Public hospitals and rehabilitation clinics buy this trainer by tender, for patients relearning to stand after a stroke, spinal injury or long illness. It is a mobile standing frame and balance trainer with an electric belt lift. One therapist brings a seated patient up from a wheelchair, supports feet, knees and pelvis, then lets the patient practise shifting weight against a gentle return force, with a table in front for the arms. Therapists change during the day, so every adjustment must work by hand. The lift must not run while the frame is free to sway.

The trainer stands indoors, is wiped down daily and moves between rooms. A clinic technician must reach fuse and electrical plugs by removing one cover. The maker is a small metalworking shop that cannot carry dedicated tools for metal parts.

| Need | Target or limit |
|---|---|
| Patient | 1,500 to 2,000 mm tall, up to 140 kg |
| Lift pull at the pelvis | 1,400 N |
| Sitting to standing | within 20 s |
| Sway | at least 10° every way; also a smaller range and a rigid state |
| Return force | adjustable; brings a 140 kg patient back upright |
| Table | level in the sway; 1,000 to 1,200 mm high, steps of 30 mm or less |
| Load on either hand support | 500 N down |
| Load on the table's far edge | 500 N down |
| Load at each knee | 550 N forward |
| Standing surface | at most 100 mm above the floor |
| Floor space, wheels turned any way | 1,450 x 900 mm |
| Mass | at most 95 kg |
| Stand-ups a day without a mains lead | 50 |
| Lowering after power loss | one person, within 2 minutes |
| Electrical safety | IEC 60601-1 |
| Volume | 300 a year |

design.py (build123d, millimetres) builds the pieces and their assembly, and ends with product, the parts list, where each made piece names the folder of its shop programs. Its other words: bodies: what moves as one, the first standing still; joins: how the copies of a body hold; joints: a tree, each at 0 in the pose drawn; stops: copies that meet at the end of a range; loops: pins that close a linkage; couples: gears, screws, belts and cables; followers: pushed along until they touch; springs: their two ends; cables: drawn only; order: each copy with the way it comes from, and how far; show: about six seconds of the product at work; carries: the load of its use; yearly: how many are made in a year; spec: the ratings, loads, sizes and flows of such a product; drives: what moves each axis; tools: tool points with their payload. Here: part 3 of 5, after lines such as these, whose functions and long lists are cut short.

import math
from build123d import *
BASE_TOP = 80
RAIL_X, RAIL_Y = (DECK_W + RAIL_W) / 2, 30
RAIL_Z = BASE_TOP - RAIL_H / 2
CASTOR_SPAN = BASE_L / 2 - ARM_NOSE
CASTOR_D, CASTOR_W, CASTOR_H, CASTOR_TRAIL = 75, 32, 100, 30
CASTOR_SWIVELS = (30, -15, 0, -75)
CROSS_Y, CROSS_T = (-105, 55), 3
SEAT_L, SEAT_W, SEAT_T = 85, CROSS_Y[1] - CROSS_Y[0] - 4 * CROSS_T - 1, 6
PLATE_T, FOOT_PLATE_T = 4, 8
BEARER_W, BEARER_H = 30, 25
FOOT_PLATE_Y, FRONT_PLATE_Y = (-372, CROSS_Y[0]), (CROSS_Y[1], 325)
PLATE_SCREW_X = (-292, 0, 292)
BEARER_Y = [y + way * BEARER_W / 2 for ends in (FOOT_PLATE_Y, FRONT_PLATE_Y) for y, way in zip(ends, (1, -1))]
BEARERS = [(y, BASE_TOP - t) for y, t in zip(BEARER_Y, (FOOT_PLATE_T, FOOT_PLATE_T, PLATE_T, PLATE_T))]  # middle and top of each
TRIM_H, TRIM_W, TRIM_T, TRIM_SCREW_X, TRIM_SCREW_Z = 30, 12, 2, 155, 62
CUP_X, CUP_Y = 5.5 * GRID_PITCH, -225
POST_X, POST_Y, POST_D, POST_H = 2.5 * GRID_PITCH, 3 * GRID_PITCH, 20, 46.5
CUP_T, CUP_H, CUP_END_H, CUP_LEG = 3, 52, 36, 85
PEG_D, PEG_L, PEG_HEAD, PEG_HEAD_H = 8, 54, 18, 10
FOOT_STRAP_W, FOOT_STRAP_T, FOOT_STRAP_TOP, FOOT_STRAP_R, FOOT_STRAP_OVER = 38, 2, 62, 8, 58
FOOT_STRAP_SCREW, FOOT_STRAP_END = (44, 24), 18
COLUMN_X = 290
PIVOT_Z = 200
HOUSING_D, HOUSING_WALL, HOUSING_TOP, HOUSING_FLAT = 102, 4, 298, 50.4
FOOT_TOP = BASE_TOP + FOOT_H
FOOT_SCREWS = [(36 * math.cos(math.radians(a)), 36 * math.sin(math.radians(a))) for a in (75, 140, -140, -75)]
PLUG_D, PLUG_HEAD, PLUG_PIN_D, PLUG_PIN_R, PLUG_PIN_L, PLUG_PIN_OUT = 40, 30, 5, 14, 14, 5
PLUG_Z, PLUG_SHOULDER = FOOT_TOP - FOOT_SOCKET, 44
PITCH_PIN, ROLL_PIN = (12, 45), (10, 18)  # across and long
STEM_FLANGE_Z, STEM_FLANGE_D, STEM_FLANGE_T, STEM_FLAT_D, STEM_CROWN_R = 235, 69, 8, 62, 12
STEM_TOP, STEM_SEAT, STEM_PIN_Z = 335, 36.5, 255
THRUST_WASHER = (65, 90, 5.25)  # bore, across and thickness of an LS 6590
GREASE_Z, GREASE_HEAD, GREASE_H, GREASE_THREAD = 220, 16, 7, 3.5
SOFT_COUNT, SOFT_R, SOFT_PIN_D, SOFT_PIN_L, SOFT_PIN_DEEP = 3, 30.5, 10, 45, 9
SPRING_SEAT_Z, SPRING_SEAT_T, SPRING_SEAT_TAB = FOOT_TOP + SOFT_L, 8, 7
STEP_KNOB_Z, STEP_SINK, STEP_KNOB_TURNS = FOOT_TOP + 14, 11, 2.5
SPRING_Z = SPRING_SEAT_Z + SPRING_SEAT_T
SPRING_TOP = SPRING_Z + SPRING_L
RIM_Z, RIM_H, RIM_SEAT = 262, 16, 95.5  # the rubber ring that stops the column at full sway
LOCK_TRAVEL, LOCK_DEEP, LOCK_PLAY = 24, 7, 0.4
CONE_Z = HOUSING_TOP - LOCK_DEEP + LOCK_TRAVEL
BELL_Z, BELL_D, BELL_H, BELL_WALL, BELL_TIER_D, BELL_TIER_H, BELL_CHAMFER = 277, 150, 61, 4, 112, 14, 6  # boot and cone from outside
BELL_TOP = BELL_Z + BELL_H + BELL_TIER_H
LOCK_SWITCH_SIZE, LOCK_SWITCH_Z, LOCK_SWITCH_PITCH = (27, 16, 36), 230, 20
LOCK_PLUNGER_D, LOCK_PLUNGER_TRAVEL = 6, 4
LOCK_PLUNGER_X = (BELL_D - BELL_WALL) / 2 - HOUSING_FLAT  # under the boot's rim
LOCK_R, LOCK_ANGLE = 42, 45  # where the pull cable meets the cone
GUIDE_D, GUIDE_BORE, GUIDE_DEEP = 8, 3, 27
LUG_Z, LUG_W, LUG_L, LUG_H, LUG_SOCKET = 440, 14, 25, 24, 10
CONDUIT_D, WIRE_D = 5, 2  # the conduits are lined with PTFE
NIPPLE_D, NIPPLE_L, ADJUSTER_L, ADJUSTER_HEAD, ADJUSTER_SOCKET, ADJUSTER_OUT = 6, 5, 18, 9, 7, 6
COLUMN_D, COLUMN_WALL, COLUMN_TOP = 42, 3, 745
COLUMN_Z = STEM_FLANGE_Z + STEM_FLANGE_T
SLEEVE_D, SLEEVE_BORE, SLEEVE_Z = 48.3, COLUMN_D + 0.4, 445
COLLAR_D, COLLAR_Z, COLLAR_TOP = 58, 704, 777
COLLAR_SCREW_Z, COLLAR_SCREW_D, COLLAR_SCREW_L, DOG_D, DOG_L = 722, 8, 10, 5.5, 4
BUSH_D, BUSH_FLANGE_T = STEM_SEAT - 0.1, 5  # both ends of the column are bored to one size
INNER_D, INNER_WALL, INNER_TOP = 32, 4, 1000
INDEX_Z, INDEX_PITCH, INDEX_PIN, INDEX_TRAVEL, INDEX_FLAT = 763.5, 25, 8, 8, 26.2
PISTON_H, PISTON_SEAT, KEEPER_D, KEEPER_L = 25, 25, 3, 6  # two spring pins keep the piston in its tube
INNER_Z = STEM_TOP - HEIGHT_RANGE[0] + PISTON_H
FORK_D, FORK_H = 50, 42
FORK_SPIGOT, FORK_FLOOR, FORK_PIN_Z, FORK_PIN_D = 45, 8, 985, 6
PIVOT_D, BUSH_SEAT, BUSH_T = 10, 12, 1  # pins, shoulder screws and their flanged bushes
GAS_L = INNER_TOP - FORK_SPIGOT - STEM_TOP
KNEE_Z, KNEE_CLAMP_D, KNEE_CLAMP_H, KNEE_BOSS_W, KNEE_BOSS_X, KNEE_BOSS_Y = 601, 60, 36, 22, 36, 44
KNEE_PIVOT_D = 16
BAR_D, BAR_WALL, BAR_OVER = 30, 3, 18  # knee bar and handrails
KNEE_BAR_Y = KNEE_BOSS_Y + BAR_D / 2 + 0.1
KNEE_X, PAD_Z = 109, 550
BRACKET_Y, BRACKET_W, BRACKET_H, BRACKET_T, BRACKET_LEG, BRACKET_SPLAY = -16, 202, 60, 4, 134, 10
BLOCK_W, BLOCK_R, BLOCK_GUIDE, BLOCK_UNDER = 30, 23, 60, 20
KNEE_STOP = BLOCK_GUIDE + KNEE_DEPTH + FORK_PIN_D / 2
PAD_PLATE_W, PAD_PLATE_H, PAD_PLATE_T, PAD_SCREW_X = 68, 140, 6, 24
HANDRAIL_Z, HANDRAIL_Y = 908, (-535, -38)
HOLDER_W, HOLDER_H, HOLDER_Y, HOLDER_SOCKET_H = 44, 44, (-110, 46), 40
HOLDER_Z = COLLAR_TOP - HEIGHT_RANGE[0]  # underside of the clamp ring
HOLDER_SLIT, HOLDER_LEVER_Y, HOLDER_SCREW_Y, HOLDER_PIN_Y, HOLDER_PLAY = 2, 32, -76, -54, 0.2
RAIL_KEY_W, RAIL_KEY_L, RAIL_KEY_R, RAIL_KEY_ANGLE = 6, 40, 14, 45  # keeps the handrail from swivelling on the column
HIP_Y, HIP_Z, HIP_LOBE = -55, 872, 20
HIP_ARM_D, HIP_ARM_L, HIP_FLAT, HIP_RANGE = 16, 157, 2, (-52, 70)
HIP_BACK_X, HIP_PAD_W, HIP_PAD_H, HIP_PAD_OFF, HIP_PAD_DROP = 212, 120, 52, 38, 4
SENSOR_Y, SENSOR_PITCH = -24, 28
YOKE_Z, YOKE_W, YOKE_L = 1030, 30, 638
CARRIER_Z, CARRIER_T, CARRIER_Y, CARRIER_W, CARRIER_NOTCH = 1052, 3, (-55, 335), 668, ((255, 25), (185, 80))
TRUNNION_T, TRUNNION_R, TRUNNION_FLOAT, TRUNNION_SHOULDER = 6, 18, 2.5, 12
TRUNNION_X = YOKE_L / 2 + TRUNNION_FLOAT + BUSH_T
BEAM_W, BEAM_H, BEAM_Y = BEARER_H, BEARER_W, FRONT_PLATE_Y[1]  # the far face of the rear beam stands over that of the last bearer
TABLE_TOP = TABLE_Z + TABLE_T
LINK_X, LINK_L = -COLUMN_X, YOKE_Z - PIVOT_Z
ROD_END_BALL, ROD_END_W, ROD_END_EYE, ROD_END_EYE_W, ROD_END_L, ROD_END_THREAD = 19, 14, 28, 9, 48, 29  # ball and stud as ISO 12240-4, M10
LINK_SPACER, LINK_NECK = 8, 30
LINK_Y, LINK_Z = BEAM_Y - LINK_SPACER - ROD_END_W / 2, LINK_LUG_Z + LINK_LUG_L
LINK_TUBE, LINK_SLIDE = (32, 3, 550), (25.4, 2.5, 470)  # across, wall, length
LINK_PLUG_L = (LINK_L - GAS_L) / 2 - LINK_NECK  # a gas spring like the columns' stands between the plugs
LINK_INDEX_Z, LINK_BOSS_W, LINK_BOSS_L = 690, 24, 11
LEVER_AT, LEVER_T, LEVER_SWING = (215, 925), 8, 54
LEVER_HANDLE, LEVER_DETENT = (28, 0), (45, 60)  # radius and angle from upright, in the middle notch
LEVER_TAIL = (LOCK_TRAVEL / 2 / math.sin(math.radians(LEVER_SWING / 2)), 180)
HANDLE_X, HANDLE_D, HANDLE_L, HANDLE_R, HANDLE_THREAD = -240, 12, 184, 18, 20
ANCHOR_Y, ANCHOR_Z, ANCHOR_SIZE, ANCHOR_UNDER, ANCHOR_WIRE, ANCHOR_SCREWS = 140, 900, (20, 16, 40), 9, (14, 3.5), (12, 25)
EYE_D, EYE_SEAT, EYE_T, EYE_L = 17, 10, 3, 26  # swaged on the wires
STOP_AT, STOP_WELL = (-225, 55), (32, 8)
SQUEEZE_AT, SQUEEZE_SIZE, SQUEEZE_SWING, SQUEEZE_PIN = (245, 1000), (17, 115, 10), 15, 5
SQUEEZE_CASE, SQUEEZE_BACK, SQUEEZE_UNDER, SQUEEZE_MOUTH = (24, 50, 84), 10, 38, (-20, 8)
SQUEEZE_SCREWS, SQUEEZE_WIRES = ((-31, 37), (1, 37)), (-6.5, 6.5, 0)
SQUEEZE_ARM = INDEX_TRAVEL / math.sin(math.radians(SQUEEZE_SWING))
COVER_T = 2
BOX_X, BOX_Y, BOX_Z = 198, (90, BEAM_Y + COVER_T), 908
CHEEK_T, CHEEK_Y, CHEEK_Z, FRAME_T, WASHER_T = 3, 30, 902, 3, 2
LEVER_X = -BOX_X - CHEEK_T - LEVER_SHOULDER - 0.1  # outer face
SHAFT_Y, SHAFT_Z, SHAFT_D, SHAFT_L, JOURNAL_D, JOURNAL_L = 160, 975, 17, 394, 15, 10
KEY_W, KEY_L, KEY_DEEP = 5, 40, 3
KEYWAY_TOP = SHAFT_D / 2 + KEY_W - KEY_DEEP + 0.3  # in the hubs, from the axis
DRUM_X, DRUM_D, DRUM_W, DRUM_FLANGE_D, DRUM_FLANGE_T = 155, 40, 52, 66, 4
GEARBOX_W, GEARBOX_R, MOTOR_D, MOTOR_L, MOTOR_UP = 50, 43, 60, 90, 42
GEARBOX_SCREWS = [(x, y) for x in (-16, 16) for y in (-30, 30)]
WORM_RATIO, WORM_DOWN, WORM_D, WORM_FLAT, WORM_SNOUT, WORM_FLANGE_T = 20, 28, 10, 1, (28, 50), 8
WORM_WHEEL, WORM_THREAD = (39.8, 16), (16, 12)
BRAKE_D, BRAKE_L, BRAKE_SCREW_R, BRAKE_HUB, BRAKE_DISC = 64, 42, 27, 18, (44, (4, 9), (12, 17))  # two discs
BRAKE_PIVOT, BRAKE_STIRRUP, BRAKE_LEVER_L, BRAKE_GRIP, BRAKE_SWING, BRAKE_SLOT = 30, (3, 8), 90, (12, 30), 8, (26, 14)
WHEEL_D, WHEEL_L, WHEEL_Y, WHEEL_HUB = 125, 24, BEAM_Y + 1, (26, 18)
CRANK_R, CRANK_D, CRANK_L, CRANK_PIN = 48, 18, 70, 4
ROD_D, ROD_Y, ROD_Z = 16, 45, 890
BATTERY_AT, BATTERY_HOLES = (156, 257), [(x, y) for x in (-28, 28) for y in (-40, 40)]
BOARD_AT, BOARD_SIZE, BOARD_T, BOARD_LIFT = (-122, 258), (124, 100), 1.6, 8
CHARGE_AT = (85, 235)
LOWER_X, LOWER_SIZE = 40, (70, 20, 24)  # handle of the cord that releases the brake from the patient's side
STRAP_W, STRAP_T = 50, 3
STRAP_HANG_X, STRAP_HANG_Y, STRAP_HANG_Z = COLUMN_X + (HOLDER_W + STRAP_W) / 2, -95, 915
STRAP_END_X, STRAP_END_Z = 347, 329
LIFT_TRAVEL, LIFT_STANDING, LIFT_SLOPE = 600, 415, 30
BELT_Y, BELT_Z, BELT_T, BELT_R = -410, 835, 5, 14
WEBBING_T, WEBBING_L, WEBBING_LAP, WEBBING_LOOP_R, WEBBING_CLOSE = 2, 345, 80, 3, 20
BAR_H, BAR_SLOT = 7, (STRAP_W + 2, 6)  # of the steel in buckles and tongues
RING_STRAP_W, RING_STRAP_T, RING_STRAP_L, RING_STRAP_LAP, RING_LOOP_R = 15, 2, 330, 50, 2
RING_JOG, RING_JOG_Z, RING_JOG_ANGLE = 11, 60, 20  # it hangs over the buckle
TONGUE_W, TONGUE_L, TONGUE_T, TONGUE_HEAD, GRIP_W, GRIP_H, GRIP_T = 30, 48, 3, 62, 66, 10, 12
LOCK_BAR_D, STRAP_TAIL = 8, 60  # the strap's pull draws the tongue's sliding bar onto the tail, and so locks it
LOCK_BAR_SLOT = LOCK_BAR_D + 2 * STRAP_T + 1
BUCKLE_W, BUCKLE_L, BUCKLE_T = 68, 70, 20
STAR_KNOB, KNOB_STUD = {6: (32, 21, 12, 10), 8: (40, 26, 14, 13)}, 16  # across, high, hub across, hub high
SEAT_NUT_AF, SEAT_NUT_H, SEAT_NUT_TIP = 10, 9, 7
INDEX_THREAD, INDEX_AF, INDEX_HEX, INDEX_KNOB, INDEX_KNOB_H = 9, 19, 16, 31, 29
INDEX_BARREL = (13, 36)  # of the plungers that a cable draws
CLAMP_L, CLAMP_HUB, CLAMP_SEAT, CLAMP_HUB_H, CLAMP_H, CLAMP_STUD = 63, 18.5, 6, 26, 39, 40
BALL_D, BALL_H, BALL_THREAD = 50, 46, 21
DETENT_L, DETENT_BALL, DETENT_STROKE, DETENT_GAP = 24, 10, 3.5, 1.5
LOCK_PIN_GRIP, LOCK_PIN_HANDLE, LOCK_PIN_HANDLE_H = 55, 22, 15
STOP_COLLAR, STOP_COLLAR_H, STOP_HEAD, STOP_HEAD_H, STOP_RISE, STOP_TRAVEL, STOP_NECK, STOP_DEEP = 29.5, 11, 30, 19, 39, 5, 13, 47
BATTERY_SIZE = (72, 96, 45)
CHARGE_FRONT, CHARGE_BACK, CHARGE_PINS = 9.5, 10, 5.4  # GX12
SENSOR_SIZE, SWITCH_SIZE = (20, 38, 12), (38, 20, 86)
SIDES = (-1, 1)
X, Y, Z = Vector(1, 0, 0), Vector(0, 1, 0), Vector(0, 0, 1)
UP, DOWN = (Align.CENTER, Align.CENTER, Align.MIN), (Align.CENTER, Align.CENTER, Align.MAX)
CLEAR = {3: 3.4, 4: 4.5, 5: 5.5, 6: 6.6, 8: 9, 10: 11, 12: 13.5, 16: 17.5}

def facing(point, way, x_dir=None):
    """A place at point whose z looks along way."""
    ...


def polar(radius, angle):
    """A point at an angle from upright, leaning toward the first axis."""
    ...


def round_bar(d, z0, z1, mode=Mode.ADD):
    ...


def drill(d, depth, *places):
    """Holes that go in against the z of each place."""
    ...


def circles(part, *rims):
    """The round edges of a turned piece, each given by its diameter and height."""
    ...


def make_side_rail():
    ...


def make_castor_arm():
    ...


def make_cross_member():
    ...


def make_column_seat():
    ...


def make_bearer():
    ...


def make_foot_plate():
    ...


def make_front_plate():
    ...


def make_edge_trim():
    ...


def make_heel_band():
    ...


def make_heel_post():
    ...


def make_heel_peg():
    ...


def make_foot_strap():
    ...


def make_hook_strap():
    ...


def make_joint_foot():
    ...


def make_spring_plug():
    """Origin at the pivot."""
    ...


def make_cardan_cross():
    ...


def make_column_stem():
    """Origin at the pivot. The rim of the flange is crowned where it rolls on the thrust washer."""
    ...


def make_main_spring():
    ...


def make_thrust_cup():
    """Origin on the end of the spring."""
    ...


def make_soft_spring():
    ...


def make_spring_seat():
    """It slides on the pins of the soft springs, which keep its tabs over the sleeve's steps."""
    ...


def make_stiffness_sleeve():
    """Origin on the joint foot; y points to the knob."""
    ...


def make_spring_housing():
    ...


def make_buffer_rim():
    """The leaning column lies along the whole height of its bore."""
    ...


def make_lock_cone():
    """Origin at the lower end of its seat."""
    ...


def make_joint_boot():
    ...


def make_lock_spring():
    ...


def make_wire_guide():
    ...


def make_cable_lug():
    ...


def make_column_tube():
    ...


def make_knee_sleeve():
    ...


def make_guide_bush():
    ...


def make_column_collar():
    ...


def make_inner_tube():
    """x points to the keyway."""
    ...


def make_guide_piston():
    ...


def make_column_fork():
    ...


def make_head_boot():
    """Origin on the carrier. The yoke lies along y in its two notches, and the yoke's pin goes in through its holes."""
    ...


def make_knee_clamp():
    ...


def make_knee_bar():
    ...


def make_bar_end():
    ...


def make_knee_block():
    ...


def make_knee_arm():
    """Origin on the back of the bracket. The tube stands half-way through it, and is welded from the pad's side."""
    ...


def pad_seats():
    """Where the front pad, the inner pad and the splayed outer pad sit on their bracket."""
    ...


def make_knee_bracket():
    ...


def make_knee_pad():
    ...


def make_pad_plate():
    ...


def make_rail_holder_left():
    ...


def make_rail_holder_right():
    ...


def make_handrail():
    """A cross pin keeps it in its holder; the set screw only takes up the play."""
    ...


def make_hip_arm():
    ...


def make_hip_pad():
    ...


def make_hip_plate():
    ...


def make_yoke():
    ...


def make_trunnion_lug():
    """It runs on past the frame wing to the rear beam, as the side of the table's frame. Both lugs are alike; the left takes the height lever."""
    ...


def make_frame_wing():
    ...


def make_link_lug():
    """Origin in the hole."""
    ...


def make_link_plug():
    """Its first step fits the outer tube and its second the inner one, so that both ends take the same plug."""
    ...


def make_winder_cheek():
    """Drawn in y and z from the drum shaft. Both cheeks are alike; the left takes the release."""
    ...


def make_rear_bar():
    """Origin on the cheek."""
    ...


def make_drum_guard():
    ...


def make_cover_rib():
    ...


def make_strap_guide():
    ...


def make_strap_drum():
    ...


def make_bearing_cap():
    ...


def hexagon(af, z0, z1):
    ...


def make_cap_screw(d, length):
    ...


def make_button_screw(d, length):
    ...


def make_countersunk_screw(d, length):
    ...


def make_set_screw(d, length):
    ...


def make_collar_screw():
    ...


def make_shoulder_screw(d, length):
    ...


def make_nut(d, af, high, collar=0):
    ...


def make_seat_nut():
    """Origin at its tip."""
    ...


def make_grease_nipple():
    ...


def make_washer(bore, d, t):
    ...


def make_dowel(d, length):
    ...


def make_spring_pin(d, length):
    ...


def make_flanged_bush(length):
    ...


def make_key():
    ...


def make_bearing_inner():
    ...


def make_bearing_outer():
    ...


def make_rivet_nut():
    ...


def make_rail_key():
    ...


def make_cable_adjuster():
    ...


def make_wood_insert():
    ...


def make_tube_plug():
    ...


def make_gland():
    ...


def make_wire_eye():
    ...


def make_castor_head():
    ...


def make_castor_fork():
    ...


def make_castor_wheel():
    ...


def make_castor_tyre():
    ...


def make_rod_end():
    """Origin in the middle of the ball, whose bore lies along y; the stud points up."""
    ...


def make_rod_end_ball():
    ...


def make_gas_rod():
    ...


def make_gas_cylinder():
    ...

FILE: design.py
def make_star_knob(d, stud):
    across, high, hub, hub_high = STAR_KNOB[d]
    with BuildPart() as knob:
        with BuildSketch(Plane.XY.offset(hub_high)) as star:
            Circle(across / 2)
            with PolarLocations(0.56 * across, 7):
                Circle(0.15 * across, mode=Mode.SUBTRACT)
            fillet(star.vertices(), 0.06 * across)
        extrude(amount=high - hub_high)
        chamfer(knob.edges().group_by(Axis.Z)[-1], 1.5)
        round_bar(hub, 0, hub_high)
        round_bar(d, -stud, 0)
        chamfer(circles(knob, (d, -stud)), 0.75)
    return knob.part


def make_index_body():
    with BuildPart() as body:
        round_bar(16, -INDEX_THREAD, 0)
        chamfer(circles(body, (16, -INDEX_THREAD)), 0.9)
        add(hexagon(INDEX_AF, 0, INDEX_HEX))
        Hole(INDEX_PIN / 2 + 0.03)
    return body.part


def make_index_pin():
    low, tip = INDEX_HEX + 0.3, -INDEX_THREAD - INDEX_TRAVEL
    with BuildPart() as pin:
        round_bar(INDEX_KNOB, low + INDEX_KNOB_H / 2, low + INDEX_KNOB_H)
        fillet(circles(pin, (INDEX_KNOB, low + INDEX_KNOB_H)), 10)
        with Locations((0, 0, low)):
            Cone(INDEX_AF / 2, INDEX_KNOB / 2, INDEX_KNOB_H / 2, align=UP)
        round_bar(INDEX_PIN, tip, low)
        chamfer(circles(pin, (INDEX_PIN, tip)), 0.6)
    return pin.part


def make_height_plunger():
    across, top = INDEX_BARREL
    with BuildPart() as body:
        add(make_index_body())
        round_bar(across, INDEX_HEX, top)
        round_bar(INDEX_PIN + 0.06, INDEX_HEX, INDEX_HEX + INDEX_TRAVEL, Mode.SUBTRACT)
        Hole(GUIDE_BORE / 2)
        drill(CONDUIT_D + 0.2, ADJUSTER_SOCKET, (0, 0, top))
    return body.part


def make_height_pin():
    tip = -INDEX_THREAD - INDEX_TRAVEL
    with BuildPart() as pin:
        round_bar(INDEX_PIN, tip, INDEX_HEX)
        chamfer(circles(pin, (INDEX_PIN, tip)), 0.6)
    return pin.part


def make_height_lever_case():
    """Origin on the lever's pin, which lies along x; the conduits leave downward."""
    (w, l, h), (low, high) = SQUEEZE_CASE, SQUEEZE_MOUTH
    wires = [facing((x, -SQUEEZE_ARM, -SQUEEZE_UNDER), -Z) for x in SQUEEZE_WIRES]
    with BuildPart() as case:
        with Locations((0, SQUEEZE_BACK, -SQUEEZE_UNDER)):
            Box(w, l, h, align=(Align.CENTER, Align.MAX, Align.MIN))
        fillet(case.edges().filter_by(Axis.X), 4)
        with Locations((0, SQUEEZE_BACK - 3, low)):
            Box(SQUEEZE_SIZE[0] + 0.4, l, high - low, align=(Align.CENTER, Align.MAX, Align.MIN), mode=Mode.SUBTRACT)
        Cylinder(SQUEEZE_PIN / 2, w, rotation=(0, 90, 0))
        drill(CONDUIT_D + 0.2, LUG_SOCKET, *wires)
        drill(GUIDE_BORE, SQUEEZE_UNDER, *wires)
        drill(CLEAR[4], w, *[facing((w / 2, y, z), X) for y, z in SQUEEZE_SCREWS])
    return case.part


def make_height_lever():
    w, l, t = SQUEEZE_SIZE
    with BuildPart() as lever:
        with BuildSketch(Plane.YZ):
            with Locations((-l / 2, 0)):
                SlotCenterToCenter(l, t)
            Circle(SQUEEZE_PIN / 2 + 0.05, mode=Mode.SUBTRACT)
        extrude(amount=w / 2, both=True)
    return lever.part


def make_clamping_lever():
    arm = ((0, 18, 11.5, 9), (19, 22, 10, 8), (41, 31, 12, 8), (CLAMP_L, CLAMP_H - 4, 12.5, 7.5))  # x, z, width, depth
    with BuildPart() as lever:
        for x, z, w, h in arm:
            with BuildSketch(Plane((x, 0, z), Y, X)):
                Ellipse(w / 2, h / 2)
        loft()
        with Locations((0, 0, CLAMP_SEAT)):
            Cone(CLAMP_HUB / 2, 0.44 * CLAMP_HUB, CLAMP_HUB_H - CLAMP_SEAT, align=UP)
        round_bar(13, 0, CLAMP_SEAT)
        round_bar(8, -CLAMP_STUD, 0)
    return lever.part


def make_ball_knob():
    with BuildPart() as ball:
        with Locations((0, 0, BALL_H - BALL_D / 2)):
            Sphere(BALL_D / 2)
        split(bisect_by=Plane.XY)
        drill(HANDLE_D, BALL_THREAD + 1, facing((0, 0, 0), -Z))
    return ball.part


def make_detent_body():
    with BuildPart() as body:
        round_bar(16, -DETENT_L, 0)
        chamfer(circles(body, (16, 0), (16, -DETENT_L)), 1.2)
        drill(DETENT_BALL - 0.1, 1, (0, 0, 0))  # rolled in, it keeps the ball
        drill(DETENT_BALL + 0.1, 0.6 * DETENT_L, (0, 0, -0.6))
        with Locations((0, 0, -DETENT_L)):
            Box(16, 2.5, 3, align=UP, mode=Mode.SUBTRACT)
    return body.part


def make_detent_ball():
    with BuildPart() as ball:
        with Locations((0, 0, DETENT_STROKE - DETENT_BALL / 2)):
            Sphere(DETENT_BALL / 2)
    return ball.part


def make_lock_pin():
    with BuildPart() as pin:
        round_bar(PEG_D, -LOCK_PIN_GRIP - 8, 0)
        round_bar(12, 0, 2.5)
        chamfer(circles(pin, (PEG_D, -LOCK_PIN_GRIP - 8)), 1.2)
        with Locations(*[(s * 3.25, 0, -LOCK_PIN_GRIP - 1.5) for s in SIDES]):
            Sphere(1.5)
        round_bar(PEG_D, 0, LOCK_PIN_HANDLE_H + 6.5)  # up to the button
    return pin.part


def make_lock_pin_handle():
    with BuildPart() as handle:
        round_bar(LOCK_PIN_HANDLE, 2.5, 2.5 + LOCK_PIN_HANDLE_H)
        fillet(handle.edges().filter_by(GeomType.CIRCLE), 1.5)
        Hole(PEG_D / 2)
    return handle.part


def brake_screw_places():
    return [polar(BRAKE_SCREW_R, a) for a in (0, 120, 240)]


def make_gear_case():
    """Origin in the middle of the hollow shaft, which lies along x; the motor and the worm's shaft point to +y."""
    top = CARRIER_Z - SHAFT_Z
    with BuildPart() as case:
        with BuildSketch(Plane.YZ):
            Circle(GEARBOX_R)
            Rectangle(2 * GEARBOX_R, top, align=(Align.CENTER, Align.MIN))
            Circle(30.1 / 2, mode=Mode.SUBTRACT)
        extrude(amount=GEARBOX_W / 2, both=True)
        with BuildSketch(Plane.XZ.offset(-GEARBOX_R)):
            with Locations((0, MOTOR_UP)):
                Circle(MOTOR_D / 2)
        extrude(amount=-MOTOR_L)
        fillet(case.edges().group_by(Axis.Y)[-1], 6)
        drill(6, 14, *[(x, y, top) for x, y in GEARBOX_SCREWS])
        with Locations(facing((0, 0, -WORM_DOWN), Y, X)):
            Cylinder(WORM_SNOUT[0] / 2, WORM_SNOUT[1], align=UP)
            round_bar(BRAKE_D, WORM_SNOUT[1] - WORM_FLANGE_T, WORM_SNOUT[1])
            drill(4, WORM_FLANGE_T, *[(*at, WORM_SNOUT[1]) for at in brake_screw_places()])
            Cylinder(WORM_THREAD[0] / 2 + 1, WORM_THREAD[1] + 0.2, mode=Mode.SUBTRACT)
        drill(WORM_D + 0.1, WORM_SNOUT[1] + 2 * WORM_D, facing((0, WORM_SNOUT[1], -WORM_DOWN), Y))
        Cylinder(WORM_WHEEL[0] / 2 + 2, WORM_WHEEL[1] + 1, rotation=(0, 90, 0), mode=Mode.SUBTRACT)
    return case.part


def make_gear_output():
    half = GEARBOX_W / 2 + 0.1
    with BuildPart() as output:
        round_bar(30, -half, half)
        Cylinder(WORM_WHEEL[0] / 2, WORM_WHEEL[1])
        round_bar(34, half, half + 3)
        round_bar(34, -half - 3, -half)
        Hole(SHAFT_D / 2 + 0.02)
        Box(KEYWAY_TOP, KEY_W, 2 * GEARBOX_W, align=(Align.MIN, Align.CENTER, Align.CENTER), mode=Mode.SUBTRACT)
    return output.part


def flatted_bore():
    """It takes the worm's shaft by its flat."""
    with BuildSketch() as bore:
        Circle(WORM_D / 2 + 0.02)
        with Locations((0, WORM_D / 2 - WORM_FLAT + 0.02)):
            Rectangle(WORM_D, WORM_D, align=(Align.CENTER, Align.MIN), mode=Mode.SUBTRACT)
    return bore.sketch


def make_worm_shaft():
    end = WHEEL_Y - SHAFT_Y
    with BuildPart() as shaft:
        round_bar(WORM_D, 0.1 - 2 * WORM_D, end)
        Cylinder(WORM_THREAD[0] / 2, WORM_THREAD[1])
        chamfer(circles(shaft, (WORM_D, end)), 0.6)
        with Locations((0, WORM_D / 2 - WORM_FLAT, WORM_SNOUT[1])):
            Box(WORM_D, WORM_D, end, align=(Align.CENTER, Align.MIN, Align.MIN), mode=Mode.SUBTRACT)
        drill(KEEPER_D, WORM_D, facing((WORM_D / 2, 0, end - WHEEL_HUB[1] / 2), X))
    return shaft.part


def make_brake():
    """Origin on the gear motor's flange; y points down."""
    disc, *gaps = BRAKE_DISC
    with BuildPart() as brake:
        round_bar(BRAKE_D, 0, BRAKE_L)
        chamfer(circles(brake, (BRAKE_D, BRAKE_L)), 1)
        Hole(BRAKE_HUB / 2 + 0.5)
        for near, far in gaps:
            round_bar(disc + 2, near, far, Mode.SUBTRACT)
        drill(CLEAR[4], BRAKE_L, *[(*at, BRAKE_L) for at in brake_screw_places()])
        drill(CRANK_PIN + 0.1, CRANK_PIN + 1, *[facing((s * BRAKE_D / 2, 0, BRAKE_PIVOT), s * X) for s in SIDES])
    return brake.part


def make_brake_disc():
    disc, *gaps = BRAKE_DISC
    with BuildPart() as rotor:
        round_bar(BRAKE_HUB, gaps[0][0], BRAKE_PIVOT)
        for near, far in gaps:
            round_bar(disc, near, far)
        extrude(flatted_bore(), amount=BRAKE_L, mode=Mode.SUBTRACT)
    return rotor.part


def make_brake_lever():
    """A stirrup under the brake. Origin between its pins; y points down."""
    (t, w), (grip, grip_l), inner = BRAKE_STIRRUP, BRAKE_GRIP, BRAKE_D / 2 + 1
    with BuildPart() as lever:
        with BuildSketch():
            Circle(inner + t)
            Circle(inner, mode=Mode.SUBTRACT)
            with Locations((0, -w / 2)):
                Rectangle(2 * BRAKE_D, BRAKE_D, align=(Align.CENTER, Align.MAX), mode=Mode.SUBTRACT)
        extrude(amount=w / 2, both=True)
        with Locations(*[facing((0, 0, 0), s * X) for s in SIDES]):
            round_bar(CRANK_PIN, inner - CRANK_PIN - 1, inner + t / 2)
        with Locations(facing((0, 0, 0), Y)):
            round_bar(grip / 2, inner + t / 2, BRAKE_LEVER_L)
            round_bar(grip, BRAKE_LEVER_L - grip_l, BRAKE_LEVER_L)
    return lever.part


def make_hand_wheel():
    """A smooth disc, since it turns with the motor: its handle springs back into a pocket."""
    hub, hub_l = WHEEL_HUB
    with BuildPart() as wheel:
        round_bar(WHEEL_D, 0, WHEEL_L)
        fillet(circles(wheel, (WHEEL_D, WHEEL_L)), 3)
        round_bar(hub, -hub_l, 0)
        extrude(flatted_bore(), amount=-hub_l, mode=Mode.SUBTRACT)
        drill(KEEPER_D, hub, facing((hub / 2, 0, -hub_l / 2), X))
        with BuildSketch(Plane.XY.offset(WHEEL_L)):
            with Locations((CRANK_R - CRANK_L / 2, 0)):
                SlotCenterToCenter(CRANK_L, CRANK_D + 0.4)
        extrude(amount=-CRANK_D - 1, mode=Mode.SUBTRACT)
        with Locations(facing((CRANK_R, 0, WHEEL_L - CRANK_D / 2), Y)):
            Cylinder(CRANK_PIN / 2, CRANK_D + 2)
    return wheel.part


def make_wheel_handle():
    """Origin on its pin, which lies along y."""
    with BuildPart() as handle:
        with BuildSketch(Plane.XZ) as outline:
            with Locations((0, -CRANK_D / 3)):
                Rectangle(CRANK_D / 2, CRANK_L, align=Align.MIN)
            fillet(outline.vertices().group_by(Axis.X)[-1], CRANK_D / 3)
        revolve(axis=Axis.Z)
        Cylinder(CRANK_PIN / 2 + 0.05, CRANK_L, rotation=(90, 0, 0), mode=Mode.SUBTRACT)
    return handle.part


def make_battery():
    with BuildPart() as battery:
        with BuildSketch():
            RectangleRounded(*BATTERY_SIZE[:2], 5)
        extrude(amount=BATTERY_SIZE[2])
        fillet(battery.edges().group_by(Axis.Z)[-1], 3)
        drill(4, 8, *[facing((x, y, 0), -Z) for x, y in BATTERY_HOLES])
    return battery.part


def make_charge_socket():
    """The panel lies on z = 0, and the charger's plug comes from +z."""
    with BuildPart() as shell:
        round_bar(12, -6.5, CHARGE_FRONT)
        round_bar(15, -2, 0)
        drill(9.6, 8, (0, 0, CHARGE_FRONT))
        with Locations(*[(s * CHARGE_PINS / 2, 0, -CHARGE_BACK) for s in SIDES]):
            Cylinder(0.75, CHARGE_BACK + CHARGE_FRONT - 2, align=UP)
    return shell.part


def make_lock_switch():
    """Origin in the middle of the face that lies on the housing; x points away from it."""
    with BuildPart() as switch:
        Box(*LOCK_SWITCH_SIZE, align=(Align.MIN, Align.CENTER, Align.CENTER))
        fillet(switch.edges().filter_by(Axis.X), 2)
        drill(CLEAR[3], LOCK_SWITCH_SIZE[0], *[facing((0, 0, s * LOCK_SWITCH_PITCH / 2), -X) for s in SIDES])
        drill(LOCK_PLUNGER_D + 0.1, LOCK_PLUNGER_TRAVEL + 2, (LOCK_PLUNGER_X, 0, LOCK_SWITCH_SIZE[2] / 2))
    return switch.part


def make_lock_plunger():
    top = BELL_Z - LOCK_TRAVEL + LOCK_PLUNGER_TRAVEL - 1 - LOCK_SWITCH_Z
    with BuildPart() as plunger:
        round_bar(LOCK_PLUNGER_D, LOCK_SWITCH_SIZE[2] / 2 - 2, top)
        fillet(circles(plunger, (LOCK_PLUNGER_D, top)), 1)
    return plunger.part


def make_stop_body():
    with BuildPart() as body:
        round_bar(STOP_COLLAR, 0, STOP_COLLAR_H)
        fillet(circles(body, (STOP_COLLAR, STOP_COLLAR_H)), 1.2)
        round_bar(22, -STOP_NECK, 0)
        drill(18.3, STOP_TRAVEL + 0.8, (0, 0, STOP_COLLAR_H))
    return body.part


def make_stop_head():
    with BuildPart() as head:
        round_bar(STOP_HEAD, STOP_RISE - STOP_HEAD_H, STOP_RISE)
        fillet(circles(head, (STOP_HEAD, STOP_RISE)), STOP_HEAD_H / 2)
        round_bar(18, STOP_COLLAR_H - 0.8, STOP_RISE - STOP_HEAD_H)
    return head.part


def make_stop_contacts():
    with BuildPart() as contacts:
        with Locations((0, 0, -STOP_NECK)):
            Box(STOP_COLLAR, STOP_COLLAR, 6, align=DOWN)
            Box(20, 38, STOP_DEEP - STOP_NECK, align=DOWN)
    return contacts.part

def make_hand_switch():
    """Origin in the middle of its clip, which lies along x and opens upward."""
    w, t, h = SWITCH_SIZE
    with BuildPart() as switch:
        with Locations((0, 0, -ROD_D / 2 - 1)):
            Box(w, t, h, align=DOWN)
        fillet(switch.edges(), 6)
        with BuildSketch(Plane.YZ):
            Circle(ROD_D / 2 + 1.6)
            Circle(ROD_D / 2, mode=Mode.SUBTRACT)
            Rectangle(ROD_D - 1, ROD_D, align=(Align.CENTER, Align.MIN), mode=Mode.SUBTRACT)
        extrude(amount=w / 4, both=True)
        with Locations(*[facing((0, -t / 2, z), -Y) for z in (-37, -57, -77)]):  # up, down, and the dial for the patient's weight
            Cylinder(8, 1.5, align=UP)
        with Locations((0, -t / 2, -21)):  # window of the charge gauge
            Box(22, 1, 8, mode=Mode.SUBTRACT)
    return switch.part


def make_lowering_handle():
    """Origin in the middle of its clip, which lies along x and opens upward."""
    w, t, h = LOWER_SIZE
    with BuildPart() as handle:
        with Locations((0, 0, -ROD_D / 2 - 1)):
            Box(w, t, h, align=DOWN)
        fillet(handle.edges(), 6)
        with BuildSketch(Plane.YZ):
            Circle(ROD_D / 2 + 1.6)
            Circle(ROD_D / 2, mode=Mode.SUBTRACT)
            Rectangle(ROD_D - 1, ROD_D, align=(Align.CENTER, Align.MIN), mode=Mode.SUBTRACT)
        extrude(amount=w / 4, both=True)
    return handle.part


def make_tilt_sensor():
    with BuildPart() as sensor:
        with BuildSketch():
            RectangleRounded(*SENSOR_SIZE[:2], 3)
        extrude(amount=SENSOR_SIZE[2])
        drill(CLEAR[4], SENSOR_SIZE[2], *[(0, s * SENSOR_PITCH / 2, SENSOR_SIZE[2]) for s in SIDES])
    return sensor.part


def slotted_head(low, slot=BAR_SLOT[1]):
    """The steel that webbing goes round, down to low. Origin under the middle of its bar."""
    with BuildSketch() as head:
        with Locations((0, BAR_H)):
            RectangleRounded(TONGUE_HEAD, BAR_H - low, 4, align=(Align.CENTER, Align.MAX))
        RectangleRounded(BAR_SLOT[0], slot, 0.9, align=(Align.CENTER, Align.MAX), mode=Mode.SUBTRACT)
    return head.sketch


def make_tongue():
    top = -LOCK_BAR_SLOT - GRIP_H
    with BuildPart() as tongue:
        with BuildSketch(Plane.XZ) as outline:
            Polygon((-STRAP_W / 2, top), (-TONGUE_W / 2, top - 10), (-TONGUE_W / 2, top - TONGUE_L), (TONGUE_W / 2, top - TONGUE_L),
                    (TONGUE_W / 2, top - 10), (STRAP_W / 2, top), align=None)
            fillet(outline.vertices().group_by(Axis.Y)[0], 10)
            with Locations((0, top - TONGUE_L + 17)):
                RectangleRounded(11, 14, 2, mode=Mode.SUBTRACT)
            add(slotted_head(top, LOCK_BAR_SLOT))
        extrude(amount=TONGUE_T / 2, both=True)
    return tongue.part


def make_tongue_grip():
    with BuildPart() as grip:
        with Locations((0, 0, -LOCK_BAR_SLOT - 1)):
            Box(GRIP_W, GRIP_T, GRIP_H, align=DOWN)
        fillet(grip.edges(), 2)
        add(make_tongue(), mode=Mode.SUBTRACT)
    return grip.part


def make_lock_bar():
    """Its forked ends ride on the sides of the tongue's slot."""
    with BuildPart() as bar:
        with Locations((0, 0, -STRAP_T - LOCK_BAR_D / 2)):
            Cylinder(LOCK_BAR_D / 2, TONGUE_HEAD - 2, rotation=(0, 90, 0))
        add(make_tongue(), mode=Mode.SUBTRACT)
    return bar.part


def make_buckle_frame():
    with BuildPart() as frame:
        extrude(Plane.XZ * slotted_head(TONGUE_L - BUCKLE_L), amount=TONGUE_T / 2, both=True)
    return frame.part


def make_buckle():
    top = -BAR_SLOT[1] - 1
    with BuildPart() as buckle:
        with Locations((0, 0, top)):
            Box(BUCKLE_W, BUCKLE_T, BUCKLE_L, align=DOWN)
        fillet(buckle.edges(), 6)
        add(make_buckle_frame(), mode=Mode.SUBTRACT)
        with Locations((0, 0, top - BUCKLE_L)):  # mouth for the tongue
            Box(TONGUE_W + 1, TONGUE_T + 1, TONGUE_L, align=UP, mode=Mode.SUBTRACT)
    return buckle.part


# ---- Places

COLUMNS = [Pos(s * COLUMN_X, 0, 0) for s in SIDES]
OUTWARD = [column * Rot(Z=90 - 90 * s) for s, column in zip(SIDES, COLUMNS)]  # x points away from the patient
LOCKS = [column * Rot(Z=-LOCK_ANGLE) for column in COLUMNS]  # y points to the pull cable
LOCK_SWITCHES = [column * facing((-HOUSING_FLAT, 0, LOCK_SWITCH_Z), Z, -X) for column in COLUMNS]
RESISTANCE_KNOBS = [column * facing((0, (HOUSING_D - STEP_SINK + SEAT_NUT_TIP) / 2, STEP_KNOB_Z), Y) for column in COLUMNS]  # at the tip of the knob's nut
SOFT_SPRINGS = [place * Rot(Z=360 * k / SOFT_COUNT) * Pos(SOFT_R, 0, FOOT_TOP) for place in OUTWARD for k in range(SOFT_COUNT)]
SEAT_Z = BASE_TOP - CROSS_T - SEAT_T
LINK = Pos(LINK_X, LINK_Y, 0)
LINK_ENDS = [LINK * facing((0, 0, z), way, X) for z, way in ((LINK_Z, Z), (LINK_Z + LINK_L, -Z))]  # z points along the link
LINK_BOLTS = [facing(end.position, Y, s * X) for s, end in zip(SIDES, LINK_ENDS)]
LINK_TUBES = LINK * Rot(Z=180)  # y points to the plunger
GAS_SPRINGS = [*[column * Pos(Z=STEM_TOP) for column in COLUMNS], LINK_ENDS[0] * Pos(Z=LINK_NECK + LINK_PLUG_L)]
CASTORS = [Pos(s * RAIL_X, RAIL_Y + end * CASTOR_SPAN, CASTOR_H) for end in SIDES for s in SIDES]
SWIVELS = [castor * Rot(Z=angle) for castor, angle in zip(CASTORS, CASTOR_SWIVELS)]
CUPS = [Pos(s * CUP_X, CUP_Y, BASE_TOP) for s in SIDES]
LOCK_PINS = [cup * Pos(s * POST_X, POST_Y, POST_H) for cup in CUPS for s in SIDES]
FOOT_STRAPS = [cup * Pos(Y=FOOT_STRAP_SCREW[0]) * Rot(Z=90 - 90 * s) for s, cup in zip(SIDES, CUPS)]
STRAP_SCREWS = [cup * facing((s * (POST_X + POST_D / 2 + CUP_T + FOOT_STRAP_T), *FOOT_STRAP_SCREW), s * X) for cup in CUPS for s in SIDES]
BRACKETS = [Pos(s * KNEE_X, BRACKET_Y, PAD_Z) * Rot(Y=90 - 90 * s) for s in SIDES]
PADS = [bracket * seat for bracket in BRACKETS for seat in pad_seats()]
KEYS = [column * Rot(Z=RAIL_KEY_ANGLE) for column in COLUMNS]  # x points to the handrail's key
HEIGHT_PLUNGERS = [*[facing((s * COLUMN_X, INDEX_FLAT, INDEX_Z), Y) for s in SIDES], LINK_TUBES * facing((0, LINK_TUBE[0] / 2 + LINK_BOSS_L, LINK_INDEX_Z), Y)]
SQUEEZE = Pos(SQUEEZE_CASE[0] / 2 - TRUNNION_X, *SQUEEZE_AT)
SQUEEZE_LEVER = SQUEEZE * Rot(X=SQUEEZE_SWING)
INDEXES = [facing((s * KNEE_X, BRACKET_Y + BLOCK_GUIDE / 2, PAD_Z - BLOCK_UNDER), -Z) for s in SIDES]
HIP_PADS = [Pos(s * HIP_BACK_X, HIP_Y, HIP_Z) * Rot(X=LIFT_SLOPE) * facing((0, -HIP_PAD_OFF, -HIP_PAD_DROP), -s * X, Y) for s in SIDES]
SENSOR = facing((COLUMN_X - HOLDER_W / 2, SENSOR_Y, HOLDER_Z + HOLDER_H / 2), -X, Y)
LEVER = Pos(LEVER_X, *LEVER_AT) * Rot(X=LEVER_SWING / 2) * facing((0, 0, 0), X, Y)
HANDLE = Pos(HANDLE_X, *tuple((LEVER * Pos(*polar(*LEVER_HANDLE))).position)[1:]) * Rot(X=LEVER_SWING / 2)
DETENT = LEVER * Pos(*polar(*LEVER_DETENT), -LEVER_X - BOX_X - CHEEK_T - DETENT_GAP)
WIRE_SCREW = facing((LEVER * Pos(*polar(*LEVER_TAIL))).position, -X, -Y)  # x points along the wires
EYES = [WIRE_SCREW * Pos(Z=LEVER_T / 2 + s * (EYE_T / 2 + 0.5)) for s in SIDES]
ANCHOR = Pos(-BOX_X - CHEEK_T, ANCHOR_Y, ANCHOR_Z)
SHAFT = facing((0, SHAFT_Y, SHAFT_Z), X, Z)  # x points to the keyways
DRUMS = [facing((s * DRUM_X, SHAFT_Y, SHAFT_Z), s * X, Z) for s in SIDES]
WORM = facing((0, SHAFT_Y, SHAFT_Z - WORM_DOWN), Y, X)
BRAKE, WHEEL = WORM * Pos(Z=WORM_SNOUT[1]), WORM * Pos(Z=WHEEL_Y - SHAFT_Y)
CRANK = WHEEL * facing((CRANK_R, 0, WHEEL_L - CRANK_D / 2), -X, Z)
CAPS = [facing((s * (BOX_X + CHEEK_T), SHAFT_Y, SHAFT_Z), s * X, s * Y) for s in SIDES]
BEARINGS = [facing((s * (SHAFT_L / 2 - JOURNAL_L), SHAFT_Y, SHAFT_Z), s * X) for s in SIDES]
FLOOR_Z = BOX_Z + COVER_T
BATTERY = Pos(*BATTERY_AT, FLOOR_Z)
BOARD = Pos(*BOARD_AT, BOX_Z + BOARD_LIFT)
CHARGE = facing((*CHARGE_AT, FLOOR_Z), -Z, Y)
STOP = Pos(*STOP_AT, TABLE_TOP - STOP_WELL[1])
STRAP_ENDS = [Pos(s * STRAP_END_X, STRAP_HANG_Y + 2 * STRAP_T, STRAP_END_Z) for s in SIDES]
BELT = Pos(-COLUMN_X, BELT_Y, BELT_Z)
BUCKLES = [BELT * Pos(0, s * (BELT_R + BELT_T + WEBBING_T + WEBBING_LOOP_R), -WEBBING_L - math.sqrt(WEBBING_LOOP_R ** 2 - TONGUE_T ** 2 / 4)) for s in SIDES]
RING_Y = BELT_Y - BELT_R - 2 * BELT_T - RING_STRAP_T - RING_LOOP_R - RING_JOG

if __name__ == "__main__":
    rail, arm, seat, bearer = make_side_rail(), make_castor_arm(), make_column_seat(), make_bearer()
    castor_head, castor_fork, wheel, tyre = make_castor_head(), make_castor_fork(), make_castor_wheel(), make_castor_tyre()
    band, post, peg, foot_strap, hook_strap = make_heel_band(), make_heel_post(), make_heel_peg(), make_foot_strap(), make_hook_strap()
    lock_pin, lock_pin_handle = make_lock_pin(), make_lock_pin_handle()
    foot, plug, cross, stem, spring = make_joint_foot(), make_spring_plug(), make_cardan_cross(), make_column_stem(), make_main_spring()
    housing, stiffness_sleeve, spring_seat, soft_spring = make_spring_housing(), make_stiffness_sleeve(), make_spring_seat(), make_soft_spring()
    thrust_cup, soft_pin, seat_nut, grease_nipple = make_thrust_cup(), make_spring_pin(SOFT_PIN_D, SOFT_PIN_L), make_seat_nut(), make_grease_nipple()
    rim, cone, boot, lock_switch, lock_plunger = make_buffer_rim(), make_lock_cone(), make_joint_boot(), make_lock_switch(), make_lock_plunger()
    lock_spring, guide, lug = make_lock_spring(), make_wire_guide(), make_cable_lug()
    tube, sleeve, bush, collar = make_column_tube(), make_knee_sleeve(), make_guide_bush(), make_column_collar()
    inner, piston, fork, head_boot = make_inner_tube(), make_guide_piston(), make_column_fork(), make_head_boot()
    height_plunger, height_pin = make_height_plunger(), make_height_pin()
    gas_rod, gas_cylinder, index_body, index_pin = make_gas_rod(), make_gas_cylinder(), make_index_body(), make_index_pin()
    clamp, bar_end, block, knee_arm, bracket = make_knee_clamp(), make_bar_end(), make_knee_block(), make_knee_arm(), make_knee_bracket()
    pad, pad_plate = make_knee_pad(), make_pad_plate()
    knob, long_knob, small_knob = make_star_knob(8, KNOB_STUD), make_star_knob(8, 50), make_star_knob(6, KNOB_STUD)
    handrail, tube_plug, clamping_lever, rail_key = make_handrail(), make_tube_plug(), make_clamping_lever(), make_rail_key()
    hip_arm, hip_plate, hip_pad = make_hip_arm(), make_hip_plate(), make_hip_pad()
    trunnion, wing, rear_bar, guard, rivet_nut = make_trunnion_lug(), make_frame_wing(), make_rear_bar(), make_drum_guard(), make_rivet_nut()
    link_lug, link_plug, rod_end, rod_end_ball = make_link_lug(), make_link_plug(), make_rod_end(), make_rod_end_ball()
    adjuster, nipple, eye = make_cable_adjuster(), make_washer(WIRE_D, NIPPLE_D, NIPPLE_L), make_wire_eye()
    cheek, drum, cap, key, rib, strap_guide = make_winder_cheek(), make_strap_drum(), make_bearing_cap(), make_key(), make_cover_rib(), make_strap_guide()
    inner_ring, outer_ring, insert, gland = make_bearing_inner(), make_bearing_outer(), make_wood_insert(), make_gland()
    tongue, grip, lock_bar, buckle_frame, buckle = make_tongue(), make_tongue_grip(), make_lock_bar(), make_buckle_frame(), make_buckle()
    long_bush, short_bush = make_flanged_bush(15), make_flanged_bush(7)
    long_pivot, short_pivot = make_shoulder_screw(KNEE_PIVOT_D, BAR_D), make_shoulder_screw(PIVOT_D, TRUNNION_SHOULDER)
    cap_3x30, cap_4x20, cap_4x25, cap_4x30, cap_4x50, cap_6x60 = [make_cap_screw(*size) for size in ((3, 30), (4, 20), (4, 25), (4, 30), (4, 50), (6, 60))]
    cap_10x30, cap_10x55, cap_16x40 = [make_cap_screw(*size) for size in ((10, 30), (10, 55), (16, 40))]
    button_3x6, button_4x6, button_4x8, button_4x12 = [make_button_screw(*size) for size in ((3, 6), (4, 6), (4, 8), (4, 12))]
    button_4x16, button_5x6, button_6x10, button_6x16, button_8x16 = [make_button_screw(*size) for size in ((4, 16), (5, 6), (6, 10), (6, 16), (8, 16))]
    sunk_4x20, collar_screw, set_6x6, set_6x8 = make_countersunk_screw(4, 20), make_collar_screw(), make_set_screw(6, 6), make_set_screw(6, 8)
    nut_6, thin_nut_10, nut_10, nut_12 = make_nut(6, 10, 3), make_nut(10, 16, 5), make_nut(10, 16, 8.4, 3), make_nut(12, 18, 6)
    washer_5, washer_10, thrust_washer = make_washer(5.3, 15, 1), make_washer(10.5, 20, WASHER_T), make_washer(*THRUST_WASHER)
    standoff, link_spacer = make_washer(3, 4.2, BOARD_LIFT), make_washer(10.2, 14, LINK_SPACER)
    yoke_pin, pitch_pin, roll_pin, plug_pin = make_dowel(PIVOT_D, 50), make_dowel(*PITCH_PIN), make_dowel(*ROLL_PIN), make_dowel(PLUG_PIN_D, PLUG_PIN_L)
    keeper, short_pin, long_pin = make_spring_pin(KEEPER_D, KEEPER_L), make_spring_pin(FORK_PIN_D, 30), make_spring_pin(FORK_PIN_D, 40)

    assembly = Compound(children=[
        Pos(0, 0, BASE_TOP) * make_cross_member(),  # Cross member-1
        *[Pos(s * RAIL_X, RAIL_Y, RAIL_Z) * rail for s in SIDES],  # Side rail
        *[castor * Rot(Z=180 * (castor.position.Y > 0)) * arm for castor in CASTORS],  # Castor arm
        *[Pos(s * COLUMN_X, 0, SEAT_Z + SEAT_T * (s < 0)) * Rot(Y=90 - 90 * s) * seat for s in SIDES],  # Column seat
        *[Pos(0, y, top - BEARER_H / 2) * bearer for y, top in BEARERS],  # Bearer
        *[place * castor_head for place in CASTORS],  # Castor head
        *[place * castor_fork for place in SWIVELS],  # Castor fork
        *[place * wheel for place in SWIVELS],  # Castor wheel
        *[place * tyre for place in SWIVELS],  # Castor tyre
        Pos(0, sum(FOOT_PLATE_Y) / 2, BASE_TOP - FOOT_PLATE_T) * make_foot_plate(),  # Foot plate-1
        Pos(0, sum(FRONT_PLATE_Y) / 2, BASE_TOP - PLATE_T) * make_front_plate(),  # Front plate-1
        *[Pos(x, y, top) * rivet_nut for y, top in BEARERS for x in PLATE_SCREW_X],  # Plate nut
        *[facing((s * TRIM_SCREW_X, FOOT_PLATE_Y[0], TRIM_SCREW_Z), -Y) * rivet_nut for s in SIDES],  # Trim nut
        *[Pos(x, y, BASE_TOP) * sunk_4x20 for y in BEARER_Y for x in PLATE_SCREW_X],  # Plate screw
        Pos(0, FOOT_PLATE_Y[0] - TRIM_T, BASE_TOP + TRIM_T) * make_edge_trim(),  # Edge trim-1
        *[facing((s * TRIM_SCREW_X, FOOT_PLATE_Y[0] - TRIM_T, TRIM_SCREW_Z), -Y) * button_4x12 for s in SIDES],  # Trim screw
        *[cup * band for cup in CUPS],  # Heel band
        *[cup * Pos(s * POST_X, y) * post for cup in CUPS for y in (0, POST_Y) for s in SIDES],  # Heel post
        *[cup * Pos(s * POST_X, 0, POST_H) * peg for cup in CUPS for s in SIDES],  # Heel peg
        *[place * Rot(Z=180) * hook_strap for place in FOOT_STRAPS],  # Hook strap
        *[place * foot_strap for place in FOOT_STRAPS],  # Foot strap
        *[place * washer_5 for place in STRAP_SCREWS],  # Strap washer
        *[place * Pos(Z=1) * button_5x6 for place in STRAP_SCREWS],  # Strap screw
        *[place * lock_pin for place in LOCK_PINS],  # Ball lock pin
        *[place * lock_pin_handle for place in LOCK_PINS],  # Ball lock pin handle

        *[place * Pos(Z=BASE_TOP) * foot for place in OUTWARD],  # Joint foot
        *[place * facing((x, y, SEAT_Z), -Z) * cap_10x30 for place in OUTWARD for x, y in FOOT_SCREWS],  # Foot screw
        *[place * Pos(Z=PIVOT_Z) * plug for place in OUTWARD],  # Spring plug
        *[place * Pos(PLUG_PIN_R, 0, PLUG_Z - PLUG_PIN_OUT) * plug_pin for place in OUTWARD],  # Plug pin
        *[place * facing((0, 0, SEAT_Z), -Z) * cap_16x40 for place in COLUMNS],  # Plug screw
        *[place * Pos(Z=PIVOT_Z) * cross for place in COLUMNS],  # Cardan cross
        *[place * facing((-PITCH_PIN[1] / 2, 0, PIVOT_Z), X) * pitch_pin for place in COLUMNS],  # Lower cardan pin
        *[place * facing((0, s * (PITCH_PIN[0] / 2 + 0.3), PIVOT_Z), s * Y) * roll_pin for place in COLUMNS for s in SIDES],  # Upper cardan pin
        *[place * Pos(Z=PIVOT_Z) * stem for place in COLUMNS],  # Column stem
        *[place * Pos(Z=BASE_TOP) * housing for place in COLUMNS],  # Spring housing
        *[place * facing((0, HOUSING_D / 2, GREASE_Z), Y) * grease_nipple for place in COLUMNS],  # Grease nipple
        *[place * Pos(Z=FOOT_TOP) * stiffness_sleeve for place in COLUMNS],  # Stiffness sleeve
        *[place * seat_nut for place in RESISTANCE_KNOBS],  # Knob nut
        *[place * Pos(Z=SEAT_NUT_H) * small_knob for place in RESISTANCE_KNOBS],  # Resistance knob
        *[place * Pos(Z=SOFT_PIN_L - SOFT_PIN_DEEP) * soft_pin for place in SOFT_SPRINGS],  # Seat pin
        *[place * soft_spring for place in SOFT_SPRINGS],  # Soft spring
        *[Pos(s * COLUMN_X, 0, SPRING_SEAT_Z + SPRING_SEAT_T / 2) * Rot(Y=90 - 90 * s) * spring_seat for s in SIDES],  # Spring seat
        *[place * Pos(Z=SPRING_Z) * spring for place in COLUMNS],  # Main spring
        *[place * Pos(Z=SPRING_TOP) * thrust_cup for place in COLUMNS],  # Thrust cup
        *[place * facing((0, 0, STEM_FLANGE_Z), -Z) * thrust_washer for place in COLUMNS],  # Thrust washer
        *[place * Pos(Z=RIM_Z) * rim for place in COLUMNS],  # Buffer rim
        *[place * lock_switch for place in LOCK_SWITCHES],  # Lock switch
        *[place * Pos(X=LOCK_PLUNGER_X) * lock_plunger for place in LOCK_SWITCHES],  # Lock switch plunger
        *[place * facing((LOCK_SWITCH_SIZE[0], 0, s * LOCK_SWITCH_PITCH / 2), X) * cap_3x30 for place in LOCK_SWITCHES for s in SIDES],  # Switch screw
        *[place * Pos(Z=CONE_Z) * cone for place in LOCKS],  # Lock cone
        *[place * Pos(Z=BELL_Z) * boot for place in COLUMNS],  # Joint boot
        *[place * Pos(0, LOCK_R, BELL_TOP) * lock_spring for place in LOCKS],  # Lock spring
        *[place * Pos(0, LOCK_R, BELL_TOP - GUIDE_DEEP) * guide for place in LOCKS],  # Wire guide
        *[place * Pos(0, (SLEEVE_D + LUG_L) / 2, LUG_Z) * lug for place in LOCKS],  # Cable lug
        *[place * Pos(0, LOCK_R, LUG_Z + LUG_H + ADJUSTER_OUT) * adjuster for place in LOCKS],  # Cable adjuster
        *[place * Pos(0, LOCK_R, LUG_Z + LUG_H) * nut_6 for place in LOCKS],  # Adjuster nut
        *[place * Pos(0, LOCK_R, CONE_Z) * nipple for place in LOCKS],  # Wire nipple

        *[place * Pos(Z=COLUMN_Z) * tube for place in COLUMNS],  # Column tube
        *[place * facing((20, 0, STEM_PIN_Z), X) * long_pin for place in COLUMNS],  # Stem pin
        *[place * Pos(Z=SLEEVE_Z) * sleeve for place in COLUMNS],  # Knee sleeve
        *[place * Pos(Z=COLUMN_TOP) * bush for place in COLUMNS],  # Guide bush
        *[place * Pos(Z=COLLAR_Z) * collar for place in COLUMNS],  # Column collar
        *[place * facing((s * (BUSH_D / 2 + COLLAR_SCREW_L), 0, COLLAR_SCREW_Z), s * X) * collar_screw for place in COLUMNS for s in SIDES],  # Collar screw
        *[place * height_plunger for place in HEIGHT_PLUNGERS],  # Height plunger
        *[place * height_pin for place in HEIGHT_PLUNGERS],  # Height pin
        *[place * index_body for place in INDEXES],  # Index body
        *[place * index_pin for place in INDEXES],  # Index pin
        *[place * Pos(Z=INNER_Z) * inner for place in KEYS],  # Inner tube
        *[place * Pos(Z=INNER_Z) * piston for place in COLUMNS],  # Guide piston
        *[place * facing((s * (INNER_D / 2 - 0.3), 0, INNER_Z + PISTON_H / 2), s * X) * keeper for place in COLUMNS for s in SIDES],  # Piston pin
        GAS_SPRINGS[0] * gas_rod,  # Left gas spring rod-1
        GAS_SPRINGS[0] * Pos(Z=GAS_L) * gas_cylinder,  # Left gas spring cylinder-1
        GAS_SPRINGS[1] * gas_rod,  # Right gas spring rod-1
        GAS_SPRINGS[1] * Pos(Z=GAS_L) * gas_cylinder,  # Right gas spring cylinder-1
        GAS_SPRINGS[2] * gas_rod,  # Link gas spring rod-1
        GAS_SPRINGS[2] * Pos(Z=GAS_L) * gas_cylinder,  # Link gas spring cylinder-1
        *[place * Pos(Z=INNER_TOP) * fork for place in COLUMNS],  # Column fork
        *[place * facing((15, 0, FORK_PIN_Z), X) * short_pin for place in COLUMNS],  # Fork pin
        *[place * facing((0, 0, CARRIER_Z), -Z, Y) * head_boot for place in COLUMNS],  # Head boot

        *[Pos(s * COLUMN_X, 0, KNEE_Z) * Rot(Y=90 - 90 * s) * clamp for s in SIDES],  # Knee clamp
        *[place * facing((SLEEVE_D / 2 + KNOB_STUD, 0, KNEE_Z), X) * knob for place in OUTWARD],  # Knee knob
        Pos(0, KNEE_BAR_Y, KNEE_Z) * Rot(Y=90) * make_knee_bar(),  # Knee bar-1
        *[Pos(s * (COLUMN_X + BAR_OVER), KNEE_BAR_Y, KNEE_Z) * Rot(Y=90 * s) * bar_end for s in SIDES],  # Bar end
        *[place * facing((0, KNEE_BOSS_Y, KNEE_Z), Y) * long_pivot for place in COLUMNS],  # Bar pivot
        *[facing((s * KNEE_X, KNEE_BAR_Y, KNEE_Z), X, Y) * block for s in SIDES],  # Knee block
        *[facing((s * KNEE_X, KNEE_BAR_Y + BLOCK_R, KNEE_Z), Y) * long_knob for s in SIDES],  # Block knob
        *[place * bracket for place in BRACKETS],  # Knee bracket
        *[place * facing((0, 0, 0), Y, X) * knee_arm for place in BRACKETS],  # Knee arm
        *[place * facing((15, KNEE_STOP, 0), X, Y) * short_pin for place in BRACKETS],  # Arm pin
        *[place * pad_plate for place in PADS],  # Pad plate
        *[place * pad for place in PADS],  # Knee pad
        *[place * facing((s * PAD_SCREW_X, 0, -BRACKET_T), -Z) * button_6x10 for place in PADS for s in SIDES],  # Pad screw

        Pos(-COLUMN_X, 0, HANDRAIL_Z) * make_rail_holder_left(),  # Left rail holder-1
        Pos(COLUMN_X, 0, HANDRAIL_Z) * make_rail_holder_right(),  # Right rail holder-1
        *[place * Pos(RAIL_KEY_R, 0, HOLDER_Z + HOLDER_H / 2) * rail_key for place in KEYS],  # Rail key
        *[facing((s * (COLUMN_X + HOLDER_W / 2), HOLDER_LEVER_Y, HOLDER_Z + HOLDER_H / 2), s * X, Y) * clamping_lever for s in SIDES],  # Clamping lever
        *[place * facing((0, HANDRAIL_Y[0], HANDRAIL_Z), Y, X) * handrail for place in COLUMNS],  # Handrail
        *[place * facing((0, HANDRAIL_Y[0], HANDRAIL_Z), -Y) * tube_plug for place in COLUMNS],  # Handrail plug
        *[facing((s * (COLUMN_X + BAR_D / 2 + 6), HOLDER_SCREW_Y, HANDRAIL_Z), s * X) * set_6x6 for s in SIDES],  # Handrail screw
        *[place * facing((20, HOLDER_PIN_Y, HANDRAIL_Z), X) * long_pin for place in COLUMNS],  # Handrail pin
        *[facing((s * HIP_BACK_X, HIP_Y, HIP_Z), s * X, -s * Y) * hip_arm for s in SIDES],  # Hip arm
        *[place * hip_plate for place in HIP_PADS],  # Hip plate
        *[place * hip_pad for place in HIP_PADS],  # Hip pad
        *[place * facing((0, HIP_Y, HIP_Z - HIP_ARM_D / 2 + HIP_FLAT - KNOB_STUD), -Z) * knob for place in COLUMNS],  # Hip knob
        SENSOR * make_tilt_sensor(),  # Tilt sensor-1
        *[SENSOR * Pos(0, s * SENSOR_PITCH / 2, SENSOR_SIZE[2]) * cap_4x20 for s in SIDES],  # Sensor screw

        Pos(0, 0, YOKE_Z) * make_yoke(),  # Yoke-1
        *[place * facing((0, s * YOKE_W / 2, YOKE_Z), s * Y) * long_bush for place in COLUMNS for s in SIDES],  # Yoke bush
        *[place * facing((0, -FORK_D / 2, YOKE_Z), Y) * yoke_pin for place in COLUMNS],  # Yoke pin

        *[place * Pos(Z=BEAM_Y - LINK_Y) * link_lug for place in LINK_BOLTS],  # Link lug
        *[place * facing((0, 0, s * ROD_END_W / 2), s * Z) * link_spacer for place in LINK_BOLTS for s in SIDES],  # Link spacer
        *[place * facing((0, 0, -ROD_END_W / 2 - LINK_SPACER), -Z) * cap_10x55 for place in LINK_BOLTS],  # Link screw
